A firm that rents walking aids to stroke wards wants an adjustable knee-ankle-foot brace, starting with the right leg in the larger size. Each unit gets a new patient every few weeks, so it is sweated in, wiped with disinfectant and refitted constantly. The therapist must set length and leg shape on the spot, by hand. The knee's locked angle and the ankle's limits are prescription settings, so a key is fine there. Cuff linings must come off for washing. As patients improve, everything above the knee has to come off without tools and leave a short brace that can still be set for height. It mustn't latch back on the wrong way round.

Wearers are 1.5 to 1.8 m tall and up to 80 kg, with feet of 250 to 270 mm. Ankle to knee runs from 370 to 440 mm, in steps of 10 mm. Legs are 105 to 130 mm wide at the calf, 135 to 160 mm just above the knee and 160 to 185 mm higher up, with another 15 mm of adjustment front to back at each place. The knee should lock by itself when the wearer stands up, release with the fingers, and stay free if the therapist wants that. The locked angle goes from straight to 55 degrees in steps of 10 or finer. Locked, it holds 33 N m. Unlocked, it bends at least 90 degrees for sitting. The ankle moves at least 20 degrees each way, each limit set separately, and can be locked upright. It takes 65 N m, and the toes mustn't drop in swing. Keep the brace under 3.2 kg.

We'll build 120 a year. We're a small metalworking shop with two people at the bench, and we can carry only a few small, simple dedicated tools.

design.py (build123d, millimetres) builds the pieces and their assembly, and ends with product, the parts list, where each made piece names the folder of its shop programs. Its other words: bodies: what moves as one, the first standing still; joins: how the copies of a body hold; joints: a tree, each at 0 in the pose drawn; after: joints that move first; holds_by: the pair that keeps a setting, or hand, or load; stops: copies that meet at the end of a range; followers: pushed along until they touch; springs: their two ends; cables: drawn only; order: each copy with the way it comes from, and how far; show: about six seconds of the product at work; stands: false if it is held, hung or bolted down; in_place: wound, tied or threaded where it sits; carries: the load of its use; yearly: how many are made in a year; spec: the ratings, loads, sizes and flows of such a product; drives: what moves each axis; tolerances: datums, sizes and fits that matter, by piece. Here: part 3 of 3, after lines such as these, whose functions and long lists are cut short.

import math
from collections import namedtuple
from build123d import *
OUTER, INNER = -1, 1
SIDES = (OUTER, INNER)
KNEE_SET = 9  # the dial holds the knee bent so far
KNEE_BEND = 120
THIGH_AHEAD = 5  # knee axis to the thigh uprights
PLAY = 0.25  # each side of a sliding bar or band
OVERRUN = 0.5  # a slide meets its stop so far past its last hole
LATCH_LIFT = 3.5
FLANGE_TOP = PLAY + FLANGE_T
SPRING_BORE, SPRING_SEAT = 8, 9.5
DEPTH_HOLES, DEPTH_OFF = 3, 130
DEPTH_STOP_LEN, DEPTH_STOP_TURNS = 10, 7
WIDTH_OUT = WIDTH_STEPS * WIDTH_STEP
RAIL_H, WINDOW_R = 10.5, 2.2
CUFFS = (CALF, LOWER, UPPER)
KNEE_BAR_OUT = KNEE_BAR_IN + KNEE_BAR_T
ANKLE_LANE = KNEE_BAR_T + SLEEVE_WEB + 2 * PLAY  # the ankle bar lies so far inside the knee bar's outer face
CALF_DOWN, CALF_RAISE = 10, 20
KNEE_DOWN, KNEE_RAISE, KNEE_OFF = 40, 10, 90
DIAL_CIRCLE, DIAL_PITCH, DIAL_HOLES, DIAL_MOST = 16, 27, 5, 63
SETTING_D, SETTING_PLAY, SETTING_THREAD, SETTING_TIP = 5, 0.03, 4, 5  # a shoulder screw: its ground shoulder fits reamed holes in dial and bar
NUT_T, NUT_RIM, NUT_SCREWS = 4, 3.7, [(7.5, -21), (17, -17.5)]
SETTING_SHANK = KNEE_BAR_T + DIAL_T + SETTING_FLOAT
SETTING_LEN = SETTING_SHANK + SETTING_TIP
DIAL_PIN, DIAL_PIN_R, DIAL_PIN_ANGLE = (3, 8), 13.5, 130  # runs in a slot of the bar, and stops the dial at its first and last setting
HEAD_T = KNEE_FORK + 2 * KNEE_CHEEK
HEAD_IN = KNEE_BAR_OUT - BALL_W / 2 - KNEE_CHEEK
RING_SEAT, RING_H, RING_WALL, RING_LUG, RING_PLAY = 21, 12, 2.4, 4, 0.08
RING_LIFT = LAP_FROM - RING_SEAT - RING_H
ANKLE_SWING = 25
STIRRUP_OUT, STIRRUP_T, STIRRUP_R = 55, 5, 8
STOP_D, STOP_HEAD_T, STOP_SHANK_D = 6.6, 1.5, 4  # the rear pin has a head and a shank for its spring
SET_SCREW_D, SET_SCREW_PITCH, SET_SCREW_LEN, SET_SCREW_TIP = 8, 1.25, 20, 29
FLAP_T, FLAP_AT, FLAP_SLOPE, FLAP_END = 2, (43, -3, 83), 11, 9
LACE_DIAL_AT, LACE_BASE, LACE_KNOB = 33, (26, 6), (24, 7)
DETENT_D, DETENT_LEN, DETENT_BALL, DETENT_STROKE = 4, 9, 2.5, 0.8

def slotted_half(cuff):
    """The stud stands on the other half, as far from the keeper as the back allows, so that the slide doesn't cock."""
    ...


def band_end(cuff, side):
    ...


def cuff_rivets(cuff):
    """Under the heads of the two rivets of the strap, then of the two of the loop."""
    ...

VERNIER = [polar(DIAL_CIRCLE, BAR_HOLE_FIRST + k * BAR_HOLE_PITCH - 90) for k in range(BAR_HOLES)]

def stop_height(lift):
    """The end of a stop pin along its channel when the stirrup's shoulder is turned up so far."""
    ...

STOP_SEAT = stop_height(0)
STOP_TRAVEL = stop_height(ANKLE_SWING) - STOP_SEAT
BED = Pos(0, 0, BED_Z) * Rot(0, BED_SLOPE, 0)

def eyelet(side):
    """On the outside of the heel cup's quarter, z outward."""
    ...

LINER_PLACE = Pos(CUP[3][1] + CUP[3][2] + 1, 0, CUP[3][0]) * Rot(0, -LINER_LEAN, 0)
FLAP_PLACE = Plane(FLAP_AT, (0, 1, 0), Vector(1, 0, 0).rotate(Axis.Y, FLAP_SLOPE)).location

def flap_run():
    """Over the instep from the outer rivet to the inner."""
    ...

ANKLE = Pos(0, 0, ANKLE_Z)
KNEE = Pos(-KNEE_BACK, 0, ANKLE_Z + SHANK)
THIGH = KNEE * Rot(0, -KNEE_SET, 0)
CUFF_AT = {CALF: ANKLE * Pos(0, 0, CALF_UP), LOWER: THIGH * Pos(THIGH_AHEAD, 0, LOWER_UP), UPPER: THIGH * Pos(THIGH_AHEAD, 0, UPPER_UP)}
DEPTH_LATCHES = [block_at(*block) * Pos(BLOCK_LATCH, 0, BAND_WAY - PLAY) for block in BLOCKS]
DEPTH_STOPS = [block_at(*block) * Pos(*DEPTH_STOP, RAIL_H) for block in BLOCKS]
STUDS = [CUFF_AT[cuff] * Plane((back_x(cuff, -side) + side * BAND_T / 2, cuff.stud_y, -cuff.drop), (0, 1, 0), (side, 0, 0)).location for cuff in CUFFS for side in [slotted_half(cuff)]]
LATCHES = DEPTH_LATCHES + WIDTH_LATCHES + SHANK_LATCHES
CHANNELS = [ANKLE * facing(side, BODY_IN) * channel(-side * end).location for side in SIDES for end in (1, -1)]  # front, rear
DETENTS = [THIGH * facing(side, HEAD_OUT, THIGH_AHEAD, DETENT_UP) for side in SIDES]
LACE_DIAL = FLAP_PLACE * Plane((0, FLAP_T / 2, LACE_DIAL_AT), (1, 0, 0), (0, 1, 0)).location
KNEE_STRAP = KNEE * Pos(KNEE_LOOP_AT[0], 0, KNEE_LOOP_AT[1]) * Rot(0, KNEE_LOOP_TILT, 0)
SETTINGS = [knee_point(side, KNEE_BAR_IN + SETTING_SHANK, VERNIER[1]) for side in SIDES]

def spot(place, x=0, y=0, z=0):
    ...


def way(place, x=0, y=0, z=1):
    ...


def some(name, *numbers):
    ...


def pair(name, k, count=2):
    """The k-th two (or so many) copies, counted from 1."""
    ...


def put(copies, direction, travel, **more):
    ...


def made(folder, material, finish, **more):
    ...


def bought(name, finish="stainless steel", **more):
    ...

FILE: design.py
CUFF_NAMES = ("calf", "lower thigh", "upper thigh")
SIDE_NAMES = ("outer", "inner")
LATCH_NAMES = [*(f"{side} {cuff} depth latch" for cuff in CUFF_NAMES for side in SIDE_NAMES), *(f"{cuff} width latch" for cuff in CUFF_NAMES), *(f"{side} {level} height latch" for level in ("knee", "calf") for side in SIDE_NAMES)]
LATCH_ON = ["calf"] * 2 + ["thigh"] * 4 + [f"outer {cuff} band" for cuff in CUFF_NAMES] + ["calf"] * 4
PLUNGERS = some("Plunger", *range(1, 12)) + pair("Long plunger", 1)
BLOCK_NAMES = pair("Calf block", 1) + some("Thigh block", 1, 2, 3, 4)
SLEEVE_NAMES = [f"{side.capitalize()} shank sleeve-1" for side in SIDE_NAMES]
KNEE_BARS = [f"{side.capitalize()} knee bar-1" for side in SIDE_NAMES]
SLEEVE_FIXINGS = [[*pair("Housing screw", n + 2, 3), f"Knee bar stop screw-{n}"] for n in (1, 2)]
STOP_NAMES = [f"{side} {end} ankle stop" for side in SIDE_NAMES for end in ("front", "rear")]
STOP_PINS = [f"{end} stop pin-{n}" for n in (1, 2) for end in ("Front", "Rear")]
DEPTH_STOP_NAMES = [f"{side} {cuff} depth stop" for cuff in CUFF_NAMES for side in SIDE_NAMES]
BANDS = [[f"{side.capitalize()} {cuff} band-1" for side in SIDE_NAMES] for cuff in CUFF_NAMES]
SHELLS = [[f"{side.capitalize()} {cuff} shell-1" for side in SIDE_NAMES] for cuff in CUFF_NAMES]
HEADS = [f"{side.capitalize()} knee head-1" for side in SIDE_NAMES]
UPRIGHTS = [f"{side.capitalize()} thigh upright-1" for side in SIDE_NAMES]
THIGH_UP = way(THIGH)
SILVER, BLACK, FABRIC = "aluminium", "#26262b anodised aluminium", "#202125 fabric"


def latch_copies(k):
    return [f"Latch cap-{k + 1}", PLUNGERS[k]]


def pulled(*latches):
    return {LATCH_NAMES[k]: LATCH_LIFT for k in latches}


def band_free(c):
    return {**pulled(2 * c, 2 * c + 1), **{name: 360 * DEPTH_STOP_TURNS for name in DEPTH_STOP_NAMES[2 * c : 2 * c + 2]}}


def cuffs(setting, value):
    return {f"{name} {setting}": value for name in CUFF_NAMES}


def held_up(*latches):
    return {copy: way(LATCHES[k], z=LATCH_LIFT) for k in latches for copy in latch_copies(k)}


def latch_steps(k):
    return [put(f"Latch spring-{k + 1}", way(LATCHES[k], z=-1), 30), put(PLUNGERS[k], way(LATCHES[k], z=-1), 30), put(f"Latch cap-{k + 1}", way(LATCHES[k]), 15)]


def block_steps(k):
    out, inward = way(DEPTH_LATCHES[k]), way(DEPTH_LATCHES[k], z=-1)
    return [
        {"group": f"block {k + 1}", "steps": [{"put": [BLOCK_NAMES[k]]}, *latch_steps(k)]},
        put(f"@block {k + 1}", out, 20),
        put(f"Block screw-{k + 1}", out, 12),
        put(f"Block plate-{k + 1}", inward, 10),
        put(pair("Plate screw", k + 1), inward, 12),
    ]


def block_copies(k):
    return [BLOCK_NAMES[k], f"Block screw-{k + 1}", f"Block plate-{k + 1}", f"Latch spring-{k + 1}", *pair("Plate screw", k + 1), *pair("Shell screw", k + 1, 4)]


def cuff_copies(c):
    name = CUFF_NAMES[c].capitalize()
    return [*SHELLS[c], f"{name} pad-1", f"{name} strap-1", f"Strap loop-{c + 1}", *pair("Strap rivet", c + 1, 4), *pair("Rivet washer", c + 1, 4), *block_copies(2 * c), *block_copies(2 * c + 1)]


def riveted(k, outward):
    return [put(pair("Rivet washer", k), [-v for v in outward], 10), put(pair("Strap rivet", k), outward, 10)]


def shell_group(c):
    name, cuff = CUFF_NAMES[c].capitalize(), CUFFS[c]
    strap, _, loop, _ = (way(CUFF_AT[cuff] * place.location) for place in cuff_rivets(cuff))
    steps = [{"put": [SHELLS[c][0]]}, put(SHELLS[c][1], way(CUFF_AT[cuff]), 120), put(f"Strap loop-{c + 1}", loop, 10), *riveted(2 * c + 2, loop), {"put": [f"{name} strap-1"], "in_place": "threaded"}, *riveted(2 * c + 1, strap)]
    return {"group": f"{CUFF_NAMES[c]} shell", "steps": steps}


def shell_fixing(c):
    return [put(pair("Shell screw", 2 * c + k + 1, 4), (0, -side, 0), 12) for k, side in enumerate(SIDES)]


def shank_side(k):
    out, inward, n = (0, SIDES[k], 0), (0, -SIDES[k], 0), k + 1
    steps = [
        {"put": [f"Calf upright-{n}"]},
        put(SLEEVE_NAMES[k], (0, 0, -1), 100),
        put(SLEEVE_FIXINGS[k], out, 16),
        *latch_steps(9 + k),
        *latch_steps(11 + k),
        *block_steps(k),
        put(f"Ankle bar-{n}", (0, 0, -1), 100, aside=held_up(11 + k)),
        put(f"Height stop screw-{n}", inward, 10),
        put(f"Ankle body-{n}", out, 10),
        put(pair("Ankle bar screw", n), inward, 12),
    ]
    return {"group": f"{SIDE_NAMES[k]} shank", "steps": steps}


def thigh_side(k):
    out, inward, n = (0, SIDES[k], 0), (0, -SIDES[k], 0), k + 1
    steps = [
        {"put": [KNEE_BARS[k]]},
        {"group": f"{SIDE_NAMES[k]} dial", "steps": [{"put": [f"Knee dial-{n}"]}, put([f"Knee bearing race-{n}", f"Knee bearing ball-{n}"], out, 12), put(f"Dial stop pin-{n}", out, 10)]},
        put(f"@{SIDE_NAMES[k]} dial", out, 12),
        put(f"Nut plate-{n}", inward, 10),
        put(f"Dial setting screw-{n}", out, 14),
        put(pair("Nut plate screw", n), inward, 10),
        put(f"Knee loop-{n}", inward, 10),
        put(pair("Knee loop screw", n), inward, 10),
        put(HEADS[k], THIGH_UP, 50),
        put(f"Knee pivot-{n}", out, 20),
        put(f"Pivot screw-{n + 2}", inward, 10),
        put(f"Lock ring-{n}", THIGH_UP, 60),
        put([f"Ball plunger body-{n}", f"Ball plunger ball-{n}"], inward, 16),
        put(f"Plunger jam screw-{n}", inward, 10),
        put(UPRIGHTS[k], out, 10),
        put(pair("Upright screw", n), inward, 12),
        put(pair("Upright dowel", n), out, 12),
        *block_steps(2 + k),
        *block_steps(4 + k),
    ]
    return {"group": f"{SIDE_NAMES[k]} thigh", "steps": steps}


def band_steps(c):
    latch, cuff = 6 + c, CUFFS[c]
    lap = band_end(cuff, OUTER) - band_end(cuff, INNER) + 5
    steps = [
        {"put": [BANDS[c][0]]},
        put(f"Width keeper-{c + 1}", (0, 1, 0), lap),
        put(pair("Housing screw", c + 1), way(LATCHES[latch]), 12),
        *latch_steps(latch),
        put(BANDS[c][1], (0, 1, 0), lap, aside=held_up(latch)),
        put(f"Width stud-{c + 1}", way(STUDS[c]), 8),
        put(f"Stud screw-{c + 1}", way(STUDS[c]), 10),
    ]
    return [
        {"group": f"{CUFF_NAMES[c]} band", "steps": steps},
        put(f"@{CUFF_NAMES[c]} band", way(CUFF_AT[cuff], -1, 0, 0), DEPTH_OFF + 5, aside=held_up(2 * c, 2 * c + 1)),
        *[put(f"Depth stop screw-{k + 1}", way(DEPTH_STOPS[k]), 12) for k in (2 * c, 2 * c + 1)],
    ]


def stop_copies(k):
    """Only the rear channels have a spring."""
    return [STOP_PINS[k]] + [f"Ankle spring-{k // 2 + 1}"] * (k % 2)


def stud_copies(c, side):
    return [f"Width stud-{c + 1}", f"Stud screw-{c + 1}"] * (side != slotted_half(CUFFS[c]))


def slide(name, on, moves, at, axis, limits, **more):
    return {"name": name, "type": "slide", "on": on, "moves": moves, "at": at, "axis": axis, "range": limits, **more}


def screw(name, on, at, axis, pitch, degrees, **more):
    return {"name": name, "type": "screw", "on": on, "moves": name, "at": at, "axis": axis, "pitch": pitch, "range": [0, round(degrees)], **more}


def thread(male, d, pitch, start, end):
    return {"male": male, "d": d, "pitch": pitch, "from": [round(v, 3) for v in start], "to": [round(v, 3) for v in end]}


def lace(side):
    """From the dial over the flap's rear edge to the eyelet in the heel cup."""
    run = flap_run()
    crest = run.legs[4][0] + run.legs[4][1] / 2
    on_flap = [run.at(crest + side * s, FLAP_T, z) for s, z in ((LACE_BASE[0] / 2 - 1, LACE_DIAL_AT), (27, LACE_DIAL_AT + 1), (40, LACE_DIAL_AT + 4), (52 if side == INNER else 62, LACE_DIAL_AT + 3))]
    return [["foot", spot(FLAP_PLACE, *point)] for point in on_flap] + [["foot", spot(BED * eyelet(side).location, *point)] for point in ((18, -side * 2, 7), (3, 0, 4), (0, 0, 0))]


BED_UP, BED_DOWN = way(BED), way(BED, z=-1)
HEIGHT_FREE, KNEE_FREE = pulled(11, 12), pulled(9, 10)
DIAL_SCREW_OUT = 19 * 360
DIAL_ENDS = [end + math.degrees(sign * PLAY / DIAL_PIN_R) - KNEE_SET for end, sign in ((0, -1), (DIAL_MOST, 1))]
CALF_ENDS, WIDTH_ENDS = [-CALF_DOWN - OVERRUN, CALF_RAISE + OVERRUN], [-WIDTH_OUT - OVERRUN, WIDTH_OUT + OVERRUN]
DIAL_FREE = {f"{side} dial screw": DIAL_SCREW_OUT for side in SIDE_NAMES}
RINGS_UP = {f"{side} lock ring": RING_LIFT for side in SIDE_NAMES}
KNEE_BEARING = "spherical plain bearing 8 x 19 x 12, ISO 12240-1 series K, stainless steel, PTFE-lined"

product = {
    "name": "Adjustable knee-ankle-foot orthosis",
    "yearly": 120,
    "pieces": {
        "Outsole": made("outsole", "rubber", "black rubber"),
        "Midsole": made("midsole", "foam", "#232426 foam"),  # EVA
        "Heel cup": made("heel_cup", "ASA", "#181a1f plastic"),
        "Insole": made("insole", "foam", "#3a3836 fabric"),
        "Heel collar": made("heel_collar", "foam", "#151517 fabric"),
        "Flap tab": made("flap_tab", "leather", "#141618 leather"),
        "Instep flap": made("instep_flap", "leather", "#1b1e22 leather"),
        "Stirrup": made("stirrup", "stainless steel 420", "stainless steel"),  # hardened and tempered
        "Ankle bush": made("ankle_bush", "phosphor bronze", "bronze"),
        "Ankle body": made("ankle_body", "stainless steel 303", "stainless steel"),
        "Ankle pivot": made("ankle_pivot", "stainless steel 303", "stainless steel"),
        **{f"{end} stop pin": made(f"{end.lower()}_stop_pin", "stainless steel 420", "stainless steel") for end in ("Front", "Rear")},  # hardened
        "Ankle spring": made("ankle_spring", "spring steel", "zinc steel"),
        "Ankle bar": made("ankle_bar", "aluminium 7075-T6", SILVER),
        "Calf upright": made("calf_upright", "aluminium 6061-T6", SILVER),
        **{f"{side.capitalize()} shank sleeve": made(f"{side}_shank_sleeve", "aluminium 6063-T6", BLACK) for side in SIDE_NAMES},
        "Width keeper": made("width_keeper", "aluminium 6063-T6", BLACK),
        "Width stud": made("width_stud", "acetal (POM)", "#26262b plastic"),
        "Latch cap": made("latch_cap", "acetal (POM)", "#26262b plastic"),
        "Latch spring": made("latch_spring", "stainless steel 304", "stainless steel"),
        "Plunger": made("plunger", "stainless steel 303", "stainless steel"),
        "Long plunger": made("long_plunger", "stainless steel 303", "stainless steel"),
        "Calf block": made("calf_block", "aluminium 6061-T6", BLACK),  # it is the knee bar's upper bearing
        "Thigh block": made("thigh_block", "acetal (POM)", "#26262b plastic"),
        "Block plate": made("block_plate", "aluminium 6061-T6", BLACK),
        **{f"{side.capitalize()} {cuff} band": made(f"{side}_{cuff.split()[0]}_band", "aluminium 6061-T6", SILVER) for cuff in CUFF_NAMES for side in SIDE_NAMES},
        **{f"{side.capitalize()} {cuff} shell": made(f"{side}_{cuff.split()[0]}_shell", "ABS", "#28292d plastic", flexible=True) for cuff in CUFF_NAMES for side in SIDE_NAMES},
        **{f"{cuff.capitalize()} pad": made(f"{cuff.split()[0]}_pad", "foam", FABRIC) for cuff in CUFF_NAMES},  # faced with loop fabric
        **{f"{cuff.capitalize()} strap": made(f"{cuff.split()[0]}_strap", "fabric", "#19191c fabric") for cuff in CUFF_NAMES},  # hook-and-loop webbing
        "Strap loop": made("strap_loop", "aluminium 6061-T6", BLACK),
        **{f"{side.capitalize()} knee bar": made(f"{side}_knee_bar", "aluminium 7075-T6", SILVER) for side in SIDE_NAMES},
        "Knee dial": made("knee_dial", "stainless steel 304", "stainless steel"),
        "Nut plate": made("nut_plate", "stainless steel 304", "stainless steel", threads=[thread(False, SETTING_THREAD, 0.7, point, point + Vector(0, 0, NUT_T)) for point in VERNIER]),
        "Knee loop": made("knee_loop", "aluminium 6061-T6", BLACK),
        "Knee strap": made("knee_strap", "fabric", "#343436 fabric"),
        "Knee pad": made("knee_pad", "foam", FABRIC),  # faced with fabric
        **{f"{side.capitalize()} knee head": made(f"{side}_knee_head", "stainless steel 303", "stainless steel") for side in SIDE_NAMES},
        "Knee pivot": made("knee_pivot", "stainless steel 303", "stainless steel"),
        "Lock ring": made("lock_ring", "stainless steel 303", "stainless steel"),
        **{f"{side.capitalize()} thigh upright": made(f"{side}_thigh_upright", "aluminium 6061-T6", SILVER) for side in SIDE_NAMES},
        "Lace dial base": bought("lace dial with ratchet spool, 24 mm", "black plastic", material="PA6", grams=4),
        "Lace dial knob": bought("lace dial with ratchet spool, 24 mm", "#242428 plastic", material="PA6", grams=4),
        "Stirrup rivet": bought("flat head semi-tubular rivet 4 x 10, DIN 7338 B, stainless steel, as set", material="stainless steel 304", set=True),
        "Tab rivet": bought("flat head semi-tubular rivet 4 x 10, DIN 7338 B, aluminium, as set", SILVER, material="aluminium 5052-H32", set=True),
        "Flap rivet": bought("wide head semi-tubular rivet 4 x 6, head 11, aluminium, as set", SILVER, material="aluminium 5052-H32", set=True),
        "Strap rivet": bought("wide head semi-tubular rivet 4 x 7, head 11, aluminium, as set", BLACK, material="aluminium 5052-H32", set=True),
        "Rivet washer": bought("large washer ISO 7093, 4.3 x 12 x 1, aluminium", SILVER, material="aluminium 5052-H32"),
        "Ankle set screw": bought("ISO4026 M8x20, nylon patch"),
        "Ankle bar screw": bought("ISO10642 M4x10, thread lock"),
        "Pivot screw": bought("ISO7380 M5x6, thread lock"),
        "Height stop screw": bought("ISO4762 M3x4, thread lock"),
        "Housing screw": bought("ISO10642 M3x10, thread lock"),
        "Knee bar stop screw": bought("ISO10642 M3x14, thread lock"),
        "Stud screw": bought("ISO10642 M3x8, nylon patch"),
        "Depth stop screw": bought("ISO4026 M3x10, nylon patch"),
        "Block screw": bought("ISO7380 M4x8, thread lock"),
        "Plate screw": bought("ISO7380 M3x8, nylon patch"),
        "Shell screw": bought("flanged button head socket screw M3 x 10, ISO 7380-2, nylon patch", material="stainless steel 304", grams=0.8, threads=[thread(True, 3, 0.5, (0, 0, 0), (0, 0, -10))]),
        "Dial setting screw": bought("low head shoulder screw 5 x 8, M4 x 5, hexagon socket, stainless steel 17-4 PH, nylon patch", material="hardened stainless steel", grams=2.6, threads=[thread(True, SETTING_THREAD, 0.7, (0, 0, -SETTING_LEN), (0, 0, -SETTING_SHANK))]),
        "Nut plate screw": bought("ISO7380 M3x8, nylon patch"),
        "Knee loop screw": bought("ISO7380 M3x6, thread lock"),
        "Upright screw": bought("ISO7380 M5x10, thread lock"),
        "Upright dowel": bought("hardened dowel pin 4 m6 x 10, stainless steel, ISO 8734", "ground steel", material="hardened stainless steel", grams=0.98),
        "Dial stop pin": bought("hardened dowel pin 3 m6 x 8, stainless steel, ISO 8734", "ground steel", material="hardened stainless steel", grams=0.44),
        "Knee bearing race": bought(KNEE_BEARING, material="stainless steel 304", grams=7.5),
        "Knee bearing ball": bought(KNEE_BEARING, "ground steel", material="hardened stainless steel", grams=10.3),
        "Ball plunger body": bought("ball plunger M4 x 9, slot, stainless steel, 4 to 9 N, thread lock", material="stainless steel 303", grams=0.67, threads=[thread(True, DETENT_D, 0.7, (0, 0, -DETENT_LEN), (0, 0, 0))]),
        "Ball plunger ball": bought("ball plunger M4 x 9, slot, stainless steel, 4 to 9 N, thread lock", "ground steel", material="hardened stainless steel", grams=0.064),
        "Plunger jam screw": bought("ISO4026 M4x5, thread lock"),
    },
    "bodies": {
        "foot": ["Stirrup-1", "Heel cup-1"],
        "lace dial": ["Lace dial knob-1"],
        "ankle bars": [copy for n in (1, 2) for copy in (f"Ankle body-{n}", f"Ankle pivot-{n}", f"Pivot screw-{n}", f"Ankle bar-{n}", f"Height stop screw-{n}", *pair("Ankle bar screw", n))],
        **{f"{name} screw": [f"Ankle set screw-{k + 1}"] for k, name in enumerate(STOP_NAMES)},
        **{name: stop_copies(k) for k, name in enumerate(STOP_NAMES)},
        "calf": [*pair("Calf upright", 1), *SLEEVE_NAMES, *SLEEVE_FIXINGS[0], *SLEEVE_FIXINGS[1], *some("Latch spring", 10, 11, 12, 13), *cuff_copies(0)],
        "knee bars": [*KNEE_BARS, "Knee strap-1", "Knee pad-1", *(copy for n in (1, 2) for copy in (f"Nut plate-{n}", *pair("Nut plate screw", n), f"Knee loop-{n}", *pair("Knee loop screw", n)))],
        "dials": [*pair("Knee dial", 1), *pair("Knee bearing race", 1), *pair("Dial stop pin", 1)],
        **{f"{side} dial screw": [f"Dial setting screw-{k + 1}"] for k, side in enumerate(SIDE_NAMES)},
        "thigh": [*HEADS, *UPRIGHTS, *pair("Knee pivot", 1), *pair("Knee bearing ball", 1), *pair("Pivot screw", 2), *pair("Ball plunger body", 1), *pair("Plunger jam screw", 1), *pair("Upright screw", 1, 4), *pair("Upright dowel", 1, 4), *cuff_copies(1), *cuff_copies(2)],
        **{f"{side} lock ring": [f"Lock ring-{k + 1}"] for k, side in enumerate(SIDE_NAMES)},
        **{f"{side} detent": [f"Ball plunger ball-{k + 1}"] for k, side in enumerate(SIDE_NAMES)},
        **{f"outer {cuff} band": [BANDS[c][0], f"Width keeper-{c + 1}", *pair("Housing screw", c + 1), f"Latch spring-{7 + c}", *stud_copies(c, OUTER)] for c, cuff in enumerate(CUFF_NAMES)},
        **{f"inner {cuff} band": [BANDS[c][1], *stud_copies(c, INNER)] for c, cuff in enumerate(CUFF_NAMES)},
        **{name: [f"Depth stop screw-{k + 1}"] for k, name in enumerate(DEPTH_STOP_NAMES)},
        **{name: latch_copies(k) for k, name in enumerate(LATCH_NAMES)},
    },
    "joins": [
        ["Outsole-1", "Midsole-1", "glue"],
        ["Midsole-1", "Heel cup-1", "glue"],
        ["Insole-1", "Heel cup-1", "glue"],
        ["Insole-1", "Midsole-1", "glue"],
        ["Heel collar-1", "Heel cup-1", "glue"],
        ["Lace dial base-1", "Instep flap-1", "sew"],
        *[[f"Stirrup rivet-{n}", "Stirrup-1", "stake"] for n in (1, 2, 3, 4)],
        *[[f"Flap tab-{n}", "Insole-1", "glue"] for n in (1, 2)],
        *[[rivet, f"Rivet washer-{k + 1}", "stake"] for k, rivet in enumerate(pair("Strap rivet", 1, 12) + pair("Tab rivet", 1))],
        *[[f"Tab rivet-{n}", "Insole-1", "stake"] for n in (1, 2)],
        *[[f"Flap rivet-{n}", piece, "stake"] for n in (1, 2) for piece in (f"Flap tab-{n}", "Instep flap-1")],
        *[[f"Ankle bush-{n}", "Stirrup-1", "press"] for n in (1, 2)],
        *[[f"Knee bearing race-{n}", f"Knee dial-{n}", "press"] for n in (1, 2)],
        *[[f"Ankle pivot-{n}", f"Ankle body-{n}", "press"] for n in (1, 2)],
        *[[f"Knee pivot-{n}", HEADS[n - 1], "press"] for n in (1, 2)],
        *[[f"Dial stop pin-{n}", f"Knee dial-{n}", "press"] for n in (1, 2)],
        *[[pin, piece, "press"] for n in (1, 2) for pin in pair("Upright dowel", n) for piece in (HEADS[n - 1], UPRIGHTS[n - 1])],
        *[[*latch_copies(k), "press"] for k in range(len(LATCHES))],
        *[[f"{cuff.capitalize()} pad-1", SHELLS[c][0], "glue"] for c, cuff in enumerate(CUFF_NAMES)],  # self-adhesive hook patches hold the washable pads
        *[["Knee strap-1", f"Knee loop-{n}", "tie"] for n in (1, 2)],  # each end folds round its loop and holds on itself, by hook and loop or by its stitches
        ["Knee pad-1", "Knee strap-1", "sew"],
    ],
    "joints": [
        {"name": "ankle", "type": "hinge", "on": "foot", "moves": "ankle bars", "at": spot(ANKLE, y=-STIRRUP_OUT), "axis": [0, 1, 0], "range": [-ANKLE_SWING, ANKLE_SWING], "holds_by": "load"},  # the leg moves it; the springs lift the toes in swing
        *[slide(name, "ankle bars", name, spot(place, z=STOP_SEAT), way(place), [stop_height(-ANKLE_SWING) - STOP_SEAT, STOP_TRAVEL]) for name, place in zip(STOP_NAMES, CHANNELS)],
        # Screwed in, these narrow the ankle's range; at the end of their travel they lock it upright.
        *[screw(f"{name} screw", "ankle bars", spot(place, z=SET_SCREW_TIP), way(place, z=-1), SET_SCREW_PITCH, 360 * STOP_TRAVEL / SET_SCREW_PITCH) for name, place in zip(STOP_NAMES, CHANNELS)],
        slide("calf height", "ankle bars", "calf", spot(LATCHES[11], z=-ANKLE_LANE), [0, 0, 1], CALF_ENDS, after=HEIGHT_FREE, holds_by=[PLUNGERS[11], "Ankle bar-1"]),
        # The holes give 40 mm down and 10 mm up; past them the thigh module comes off and leaves a short brace.
        slide("knee height", "calf", "knee bars", spot(LATCHES[9]), [0, 0, 1], [-KNEE_DOWN - OVERRUN, KNEE_OFF], after=KNEE_FREE, comes_out=True, holds_by=[PLUNGERS[9], KNEE_BARS[0]]),
        # The vernier sets it in steps of 9 degrees, from outside and on the wearer. With the setting screws out, its pins keep it between straight and the last step.
        {"name": "knee dial", "type": "hinge", "on": "knee bars", "moves": "dials", "at": spot(KNEE, y=-KNEE_BAR_OUT), "axis": [0, -1, 0], "range": DIAL_ENDS, "after": DIAL_FREE, "holds_by": ["Dial setting screw-1", "Knee dial-1"]},
        *[screw(f"{name} dial screw", "knee bars", spot(place, z=-SETTING_LEN), way(place), 0.7, DIAL_SCREW_OUT, comes_out=True) for name, place in zip(SIDE_NAMES, SETTINGS)],
        # The two spherical bearings make one hinge, about the line through their centres.
        {"name": "knee", "type": "hinge", "on": "dials", "moves": "thigh", "at": spot(KNEE, y=-KNEE_BAR_OUT), "axis": [0, -1, 0], "range": [0, KNEE_BEND], "after": {**DIAL_FREE, "knee dial": -KNEE_SET, **RINGS_UP}, "holds_by": ["Lock ring-1", "Knee dial-1"]},
        *[slide(f"{name} lock ring", "thigh", f"{name} lock ring", spot(THIGH, THIGH_AHEAD, side * (HEAD_IN + HEAD_T / 2), RING_SEAT), THIGH_UP, [0, RING_LIFT], holds_by=[f"Ball plunger ball-{k + 1}", f"Lock ring-{k + 1}"]) for k, (name, side) in enumerate(zip(SIDE_NAMES, SIDES))],
        *[slide(f"{name} detent", "thigh", f"{name} detent", spot(place), way(place, z=-1), [0, DETENT_STROKE]) for name, place in zip(SIDE_NAMES, DETENTS)],
        # Three holes give 20 mm of depth, and the stop screws end it at the last. Backed out with a key, they let the band come off. The leg pushes the lapped shells back against the band
        *[screw(name, on, spot(place), way(place), 0.5, 360 * RAIL_H / 0.5, comes_out=True) for name, on, place in zip(DEPTH_STOP_NAMES, LATCH_ON, DEPTH_STOPS)],
        *[slide(f"{name} depth", LATCH_ON[2 * c], f"outer {name} band", spot(LATCHES[2 * c]), way(CUFF_AT[CUFFS[c]], -1, 0, 0), [-OVERRUN, DEPTH_OFF], after=band_free(c), comes_out=True, holds_by=[PLUNGERS[2 * c], BANDS[c][0]]) for c, name in enumerate(CUFF_NAMES)],
        *[slide(f"{name} width", f"outer {name} band", f"inner {name} band", spot(LATCHES[6 + c]), [0, 1, 0], WIDTH_ENDS, after={**band_free(c), **pulled(6 + c), f"{name} depth": DEPTH_OFF}, holds_by=[PLUNGERS[6 + c], BANDS[c][1]]) for c, name in enumerate(CUFF_NAMES)],
        *[slide(name, on, name, spot(place), way(place), [0, LATCH_LIFT]) for name, on, place in zip(LATCH_NAMES, LATCH_ON, LATCHES)],
        {"name": "lace dial", "type": "hinge", "on": "foot", "moves": "lace dial", "at": spot(LACE_DIAL, z=LACE_BASE[1]), "axis": way(LACE_DIAL), "holds_by": ["Lace dial base-1", "Lace dial knob-1"]},
    ],
    "stops": [
        {"joint": "knee", "at": 0, "between": [HEADS[0], "Knee dial-1"]},
        *[{"joint": "knee dial", "at": at, "between": ["Dial stop pin-1", KNEE_BARS[0]]} for at in DIAL_ENDS],
        *[{"joint": "calf height", "at": at, "between": [f"Height stop screw-{k + 1}", sleeve]} for k, sleeve in enumerate(SLEEVE_NAMES) for at in CALF_ENDS],
        {"joint": "knee height", "at": -KNEE_DOWN - OVERRUN, "between": [KNEE_BARS[0], "Knee bar stop screw-1"]},
        *[{"joint": f"{side} lock ring", "at": at, "between": [f"Lock ring-{k + 1}", other]} for k, side in enumerate(SIDE_NAMES) for at, other in ((0, f"Knee dial-{k + 1}"), (RING_LIFT, UPRIGHTS[k]))],
        *[{"joint": f"{name} depth", "at": -OVERRUN, "between": [BANDS[c][0], BLOCK_NAMES[2 * c]]} for c, name in enumerate(CUFF_NAMES)],
        *[{"joint": f"{name} width", "at": at, "between": [f"Width stud-{c + 1}", BANDS[c][SIDES.index(slotted_half(CUFFS[c]))]]} for c, name in enumerate(CUFF_NAMES) for at in WIDTH_ENDS],
        *[{"joint": name, "at": STOP_TRAVEL, "between": [STOP_PINS[k], f"Ankle set screw-{k + 1}"]} for k, name in enumerate(STOP_NAMES)],
    ],
    "followers": [
        *[{"joint": name, "between": [STOP_PINS[k], "Stirrup-1"], "toward": -1} for k, name in enumerate(STOP_NAMES)],
        *[{"joint": f"{side} detent", "between": [f"Ball plunger ball-{k + 1}", f"Lock ring-{k + 1}"], "toward": -1} for k, side in enumerate(SIDE_NAMES)],
    ],
    "springs": [
        *[{"copy": f"Latch spring-{k + 1}", "from": [name, spot(place, z=FLANGE_TOP)], "to": [on, spot(place, z=SPRING_SEAT)]} for k, (name, on, place) in enumerate(zip(LATCH_NAMES, LATCH_ON, LATCHES))],
        *[{"copy": f"Ankle spring-{k + 1}", "from": [name, spot(place, z=STOP_SEAT + STOP_HEAD_T)], "to": [f"{name} screw", spot(place, z=SET_SCREW_TIP)]} for k, (name, place) in enumerate(zip(STOP_NAMES[1::2], CHANNELS[1::2]))],
    ],
    "cables": [{"d": 1, "finish": "dark grey plastic", "through": lace(side)} for side in SIDES],
    "order": [
        {"put": ["Stirrup-1"]},
        *[put(f"Ankle bush-{k + 1}", (0, side, 0), 10) for k, side in enumerate(SIDES)],
        put("Heel cup-1", BED_UP, 100),
        put(some("Stirrup rivet", 1, 2, 3, 4), BED_UP, 12),
        put("Insole-1", way(BED, 1, 0, 0), 130),
        put("Heel collar-1", way(BED * LINER_PLACE), 60),
        put(pair("Flap tab", 1), BED_UP, 20),
        put(pair("Rivet washer", 7), BED_DOWN, 10),
        put(pair("Tab rivet", 1), BED_UP, 15),
        {"group": "flap", "steps": [{"put": ["Instep flap-1"]}, put(["Lace dial base-1", "Lace dial knob-1"], way(LACE_DIAL), 15)]},
        put("@flap", way(LACE_DIAL), 70),
        *[put(f"Flap rivet-{k + 1}", (0, side, 0), 10) for k, side in enumerate(SIDES)],
        put("Midsole-1", BED_DOWN, 20),
        put("Outsole-1", (0, 0, -1), 10),
        shank_side(0),
        shank_side(1),
        *[step for k, side in enumerate(SIDES) for step in (put(f"@{SIDE_NAMES[k]} shank", (0, 0, 1), 30), put(f"Ankle pivot-{k + 1}", (0, side, 0), 15), put(f"Pivot screw-{k + 1}", (0, -side, 0), 10))],
        *[put(copy, way(place), 44) for k, place in enumerate(CHANNELS) for copy in (*stop_copies(k), f"Ankle set screw-{k + 1}")],
        shell_group(0),
        put("@calf shell", (0, 0, 1), 60),
        *shell_fixing(0),
        put("Calf pad-1", (0, 0, 1), 70),
        *band_steps(0),
        thigh_side(0),
        thigh_side(1),
        shell_group(1),
        shell_group(2),
        {"group": "thigh module", "steps": [
            {"put": ["@lower thigh shell"]},
            *[put(f"@{name} thigh", (0, side, 0), 20) for name, side in zip(SIDE_NAMES, SIDES)],
            *shell_fixing(1),
            put("Lower thigh pad-1", THIGH_UP, 230),
            put("@upper thigh shell", THIGH_UP, 100),
            *shell_fixing(2),
            put("Upper thigh pad-1", THIGH_UP, 160),
            {"put": ["Knee strap-1"], "in_place": "threaded"},
            put("Knee pad-1", way(KNEE_STRAP, -1, 0, 0), 10),
            *band_steps(1),
            *band_steps(2),
        ]},
        put("@thigh module", (0, 0, 1), KNEE_OFF + 5, aside=held_up(9, 10)),
    ],
    "show": [
        {"move": {**pulled(*range(len(LATCHES))), **{name: 360 * DEPTH_STOP_TURNS for name in DEPTH_STOP_NAMES}}, "seconds": 0.3},
        {"move": {"calf height": -CALF_DOWN, "knee height": -KNEE_DOWN, **cuffs("depth", DEPTH_OFF)}, "seconds": 0.8},
        {"move": cuffs("width", WIDTH_OUT), "seconds": 0.2},
        {"move": cuffs("width", -WIDTH_OUT), "seconds": 0.4},
        {"move": cuffs("width", 0), "seconds": 0.2},
        {"move": {"calf height": 0, "knee height": 0, **cuffs("depth", 0)}, "seconds": 0.8},
        {"move": {**{name: 0 for name in (*pulled(*range(len(LATCHES))), *DEPTH_STOP_NAMES)}, **RINGS_UP, "lace dial": 360}, "seconds": 0.5},
        {"move": {"ankle": -15}, "seconds": 0.5},
        {"move": {"ankle": 20, "knee": 80}, "seconds": 1.3},
        {"move": {"ankle": 0, "knee": 0}, "seconds": 1.1},
        {"move": {name: 0 for name in RINGS_UP}, "seconds": 0.3},
    ],
    "tolerances": {"together": [[f"{side.capitalize()} knee head", f"{side.capitalize()} thigh upright"] for side in SIDE_NAMES]},  # the dowels' holes
    "drives": [],  # the wearer moves it
    "stands": False,  # it is worn
    "carries": [{"on": ["Insole-1"], "newtons": 800}],  # it goes through the sole into the floor
    "spec": {
        "grams": 2500,
        "loads": [{"joint": "knee", "newton_metres": 33}, {"joint": "ankle", "newton_metres": 65}],
    },
}
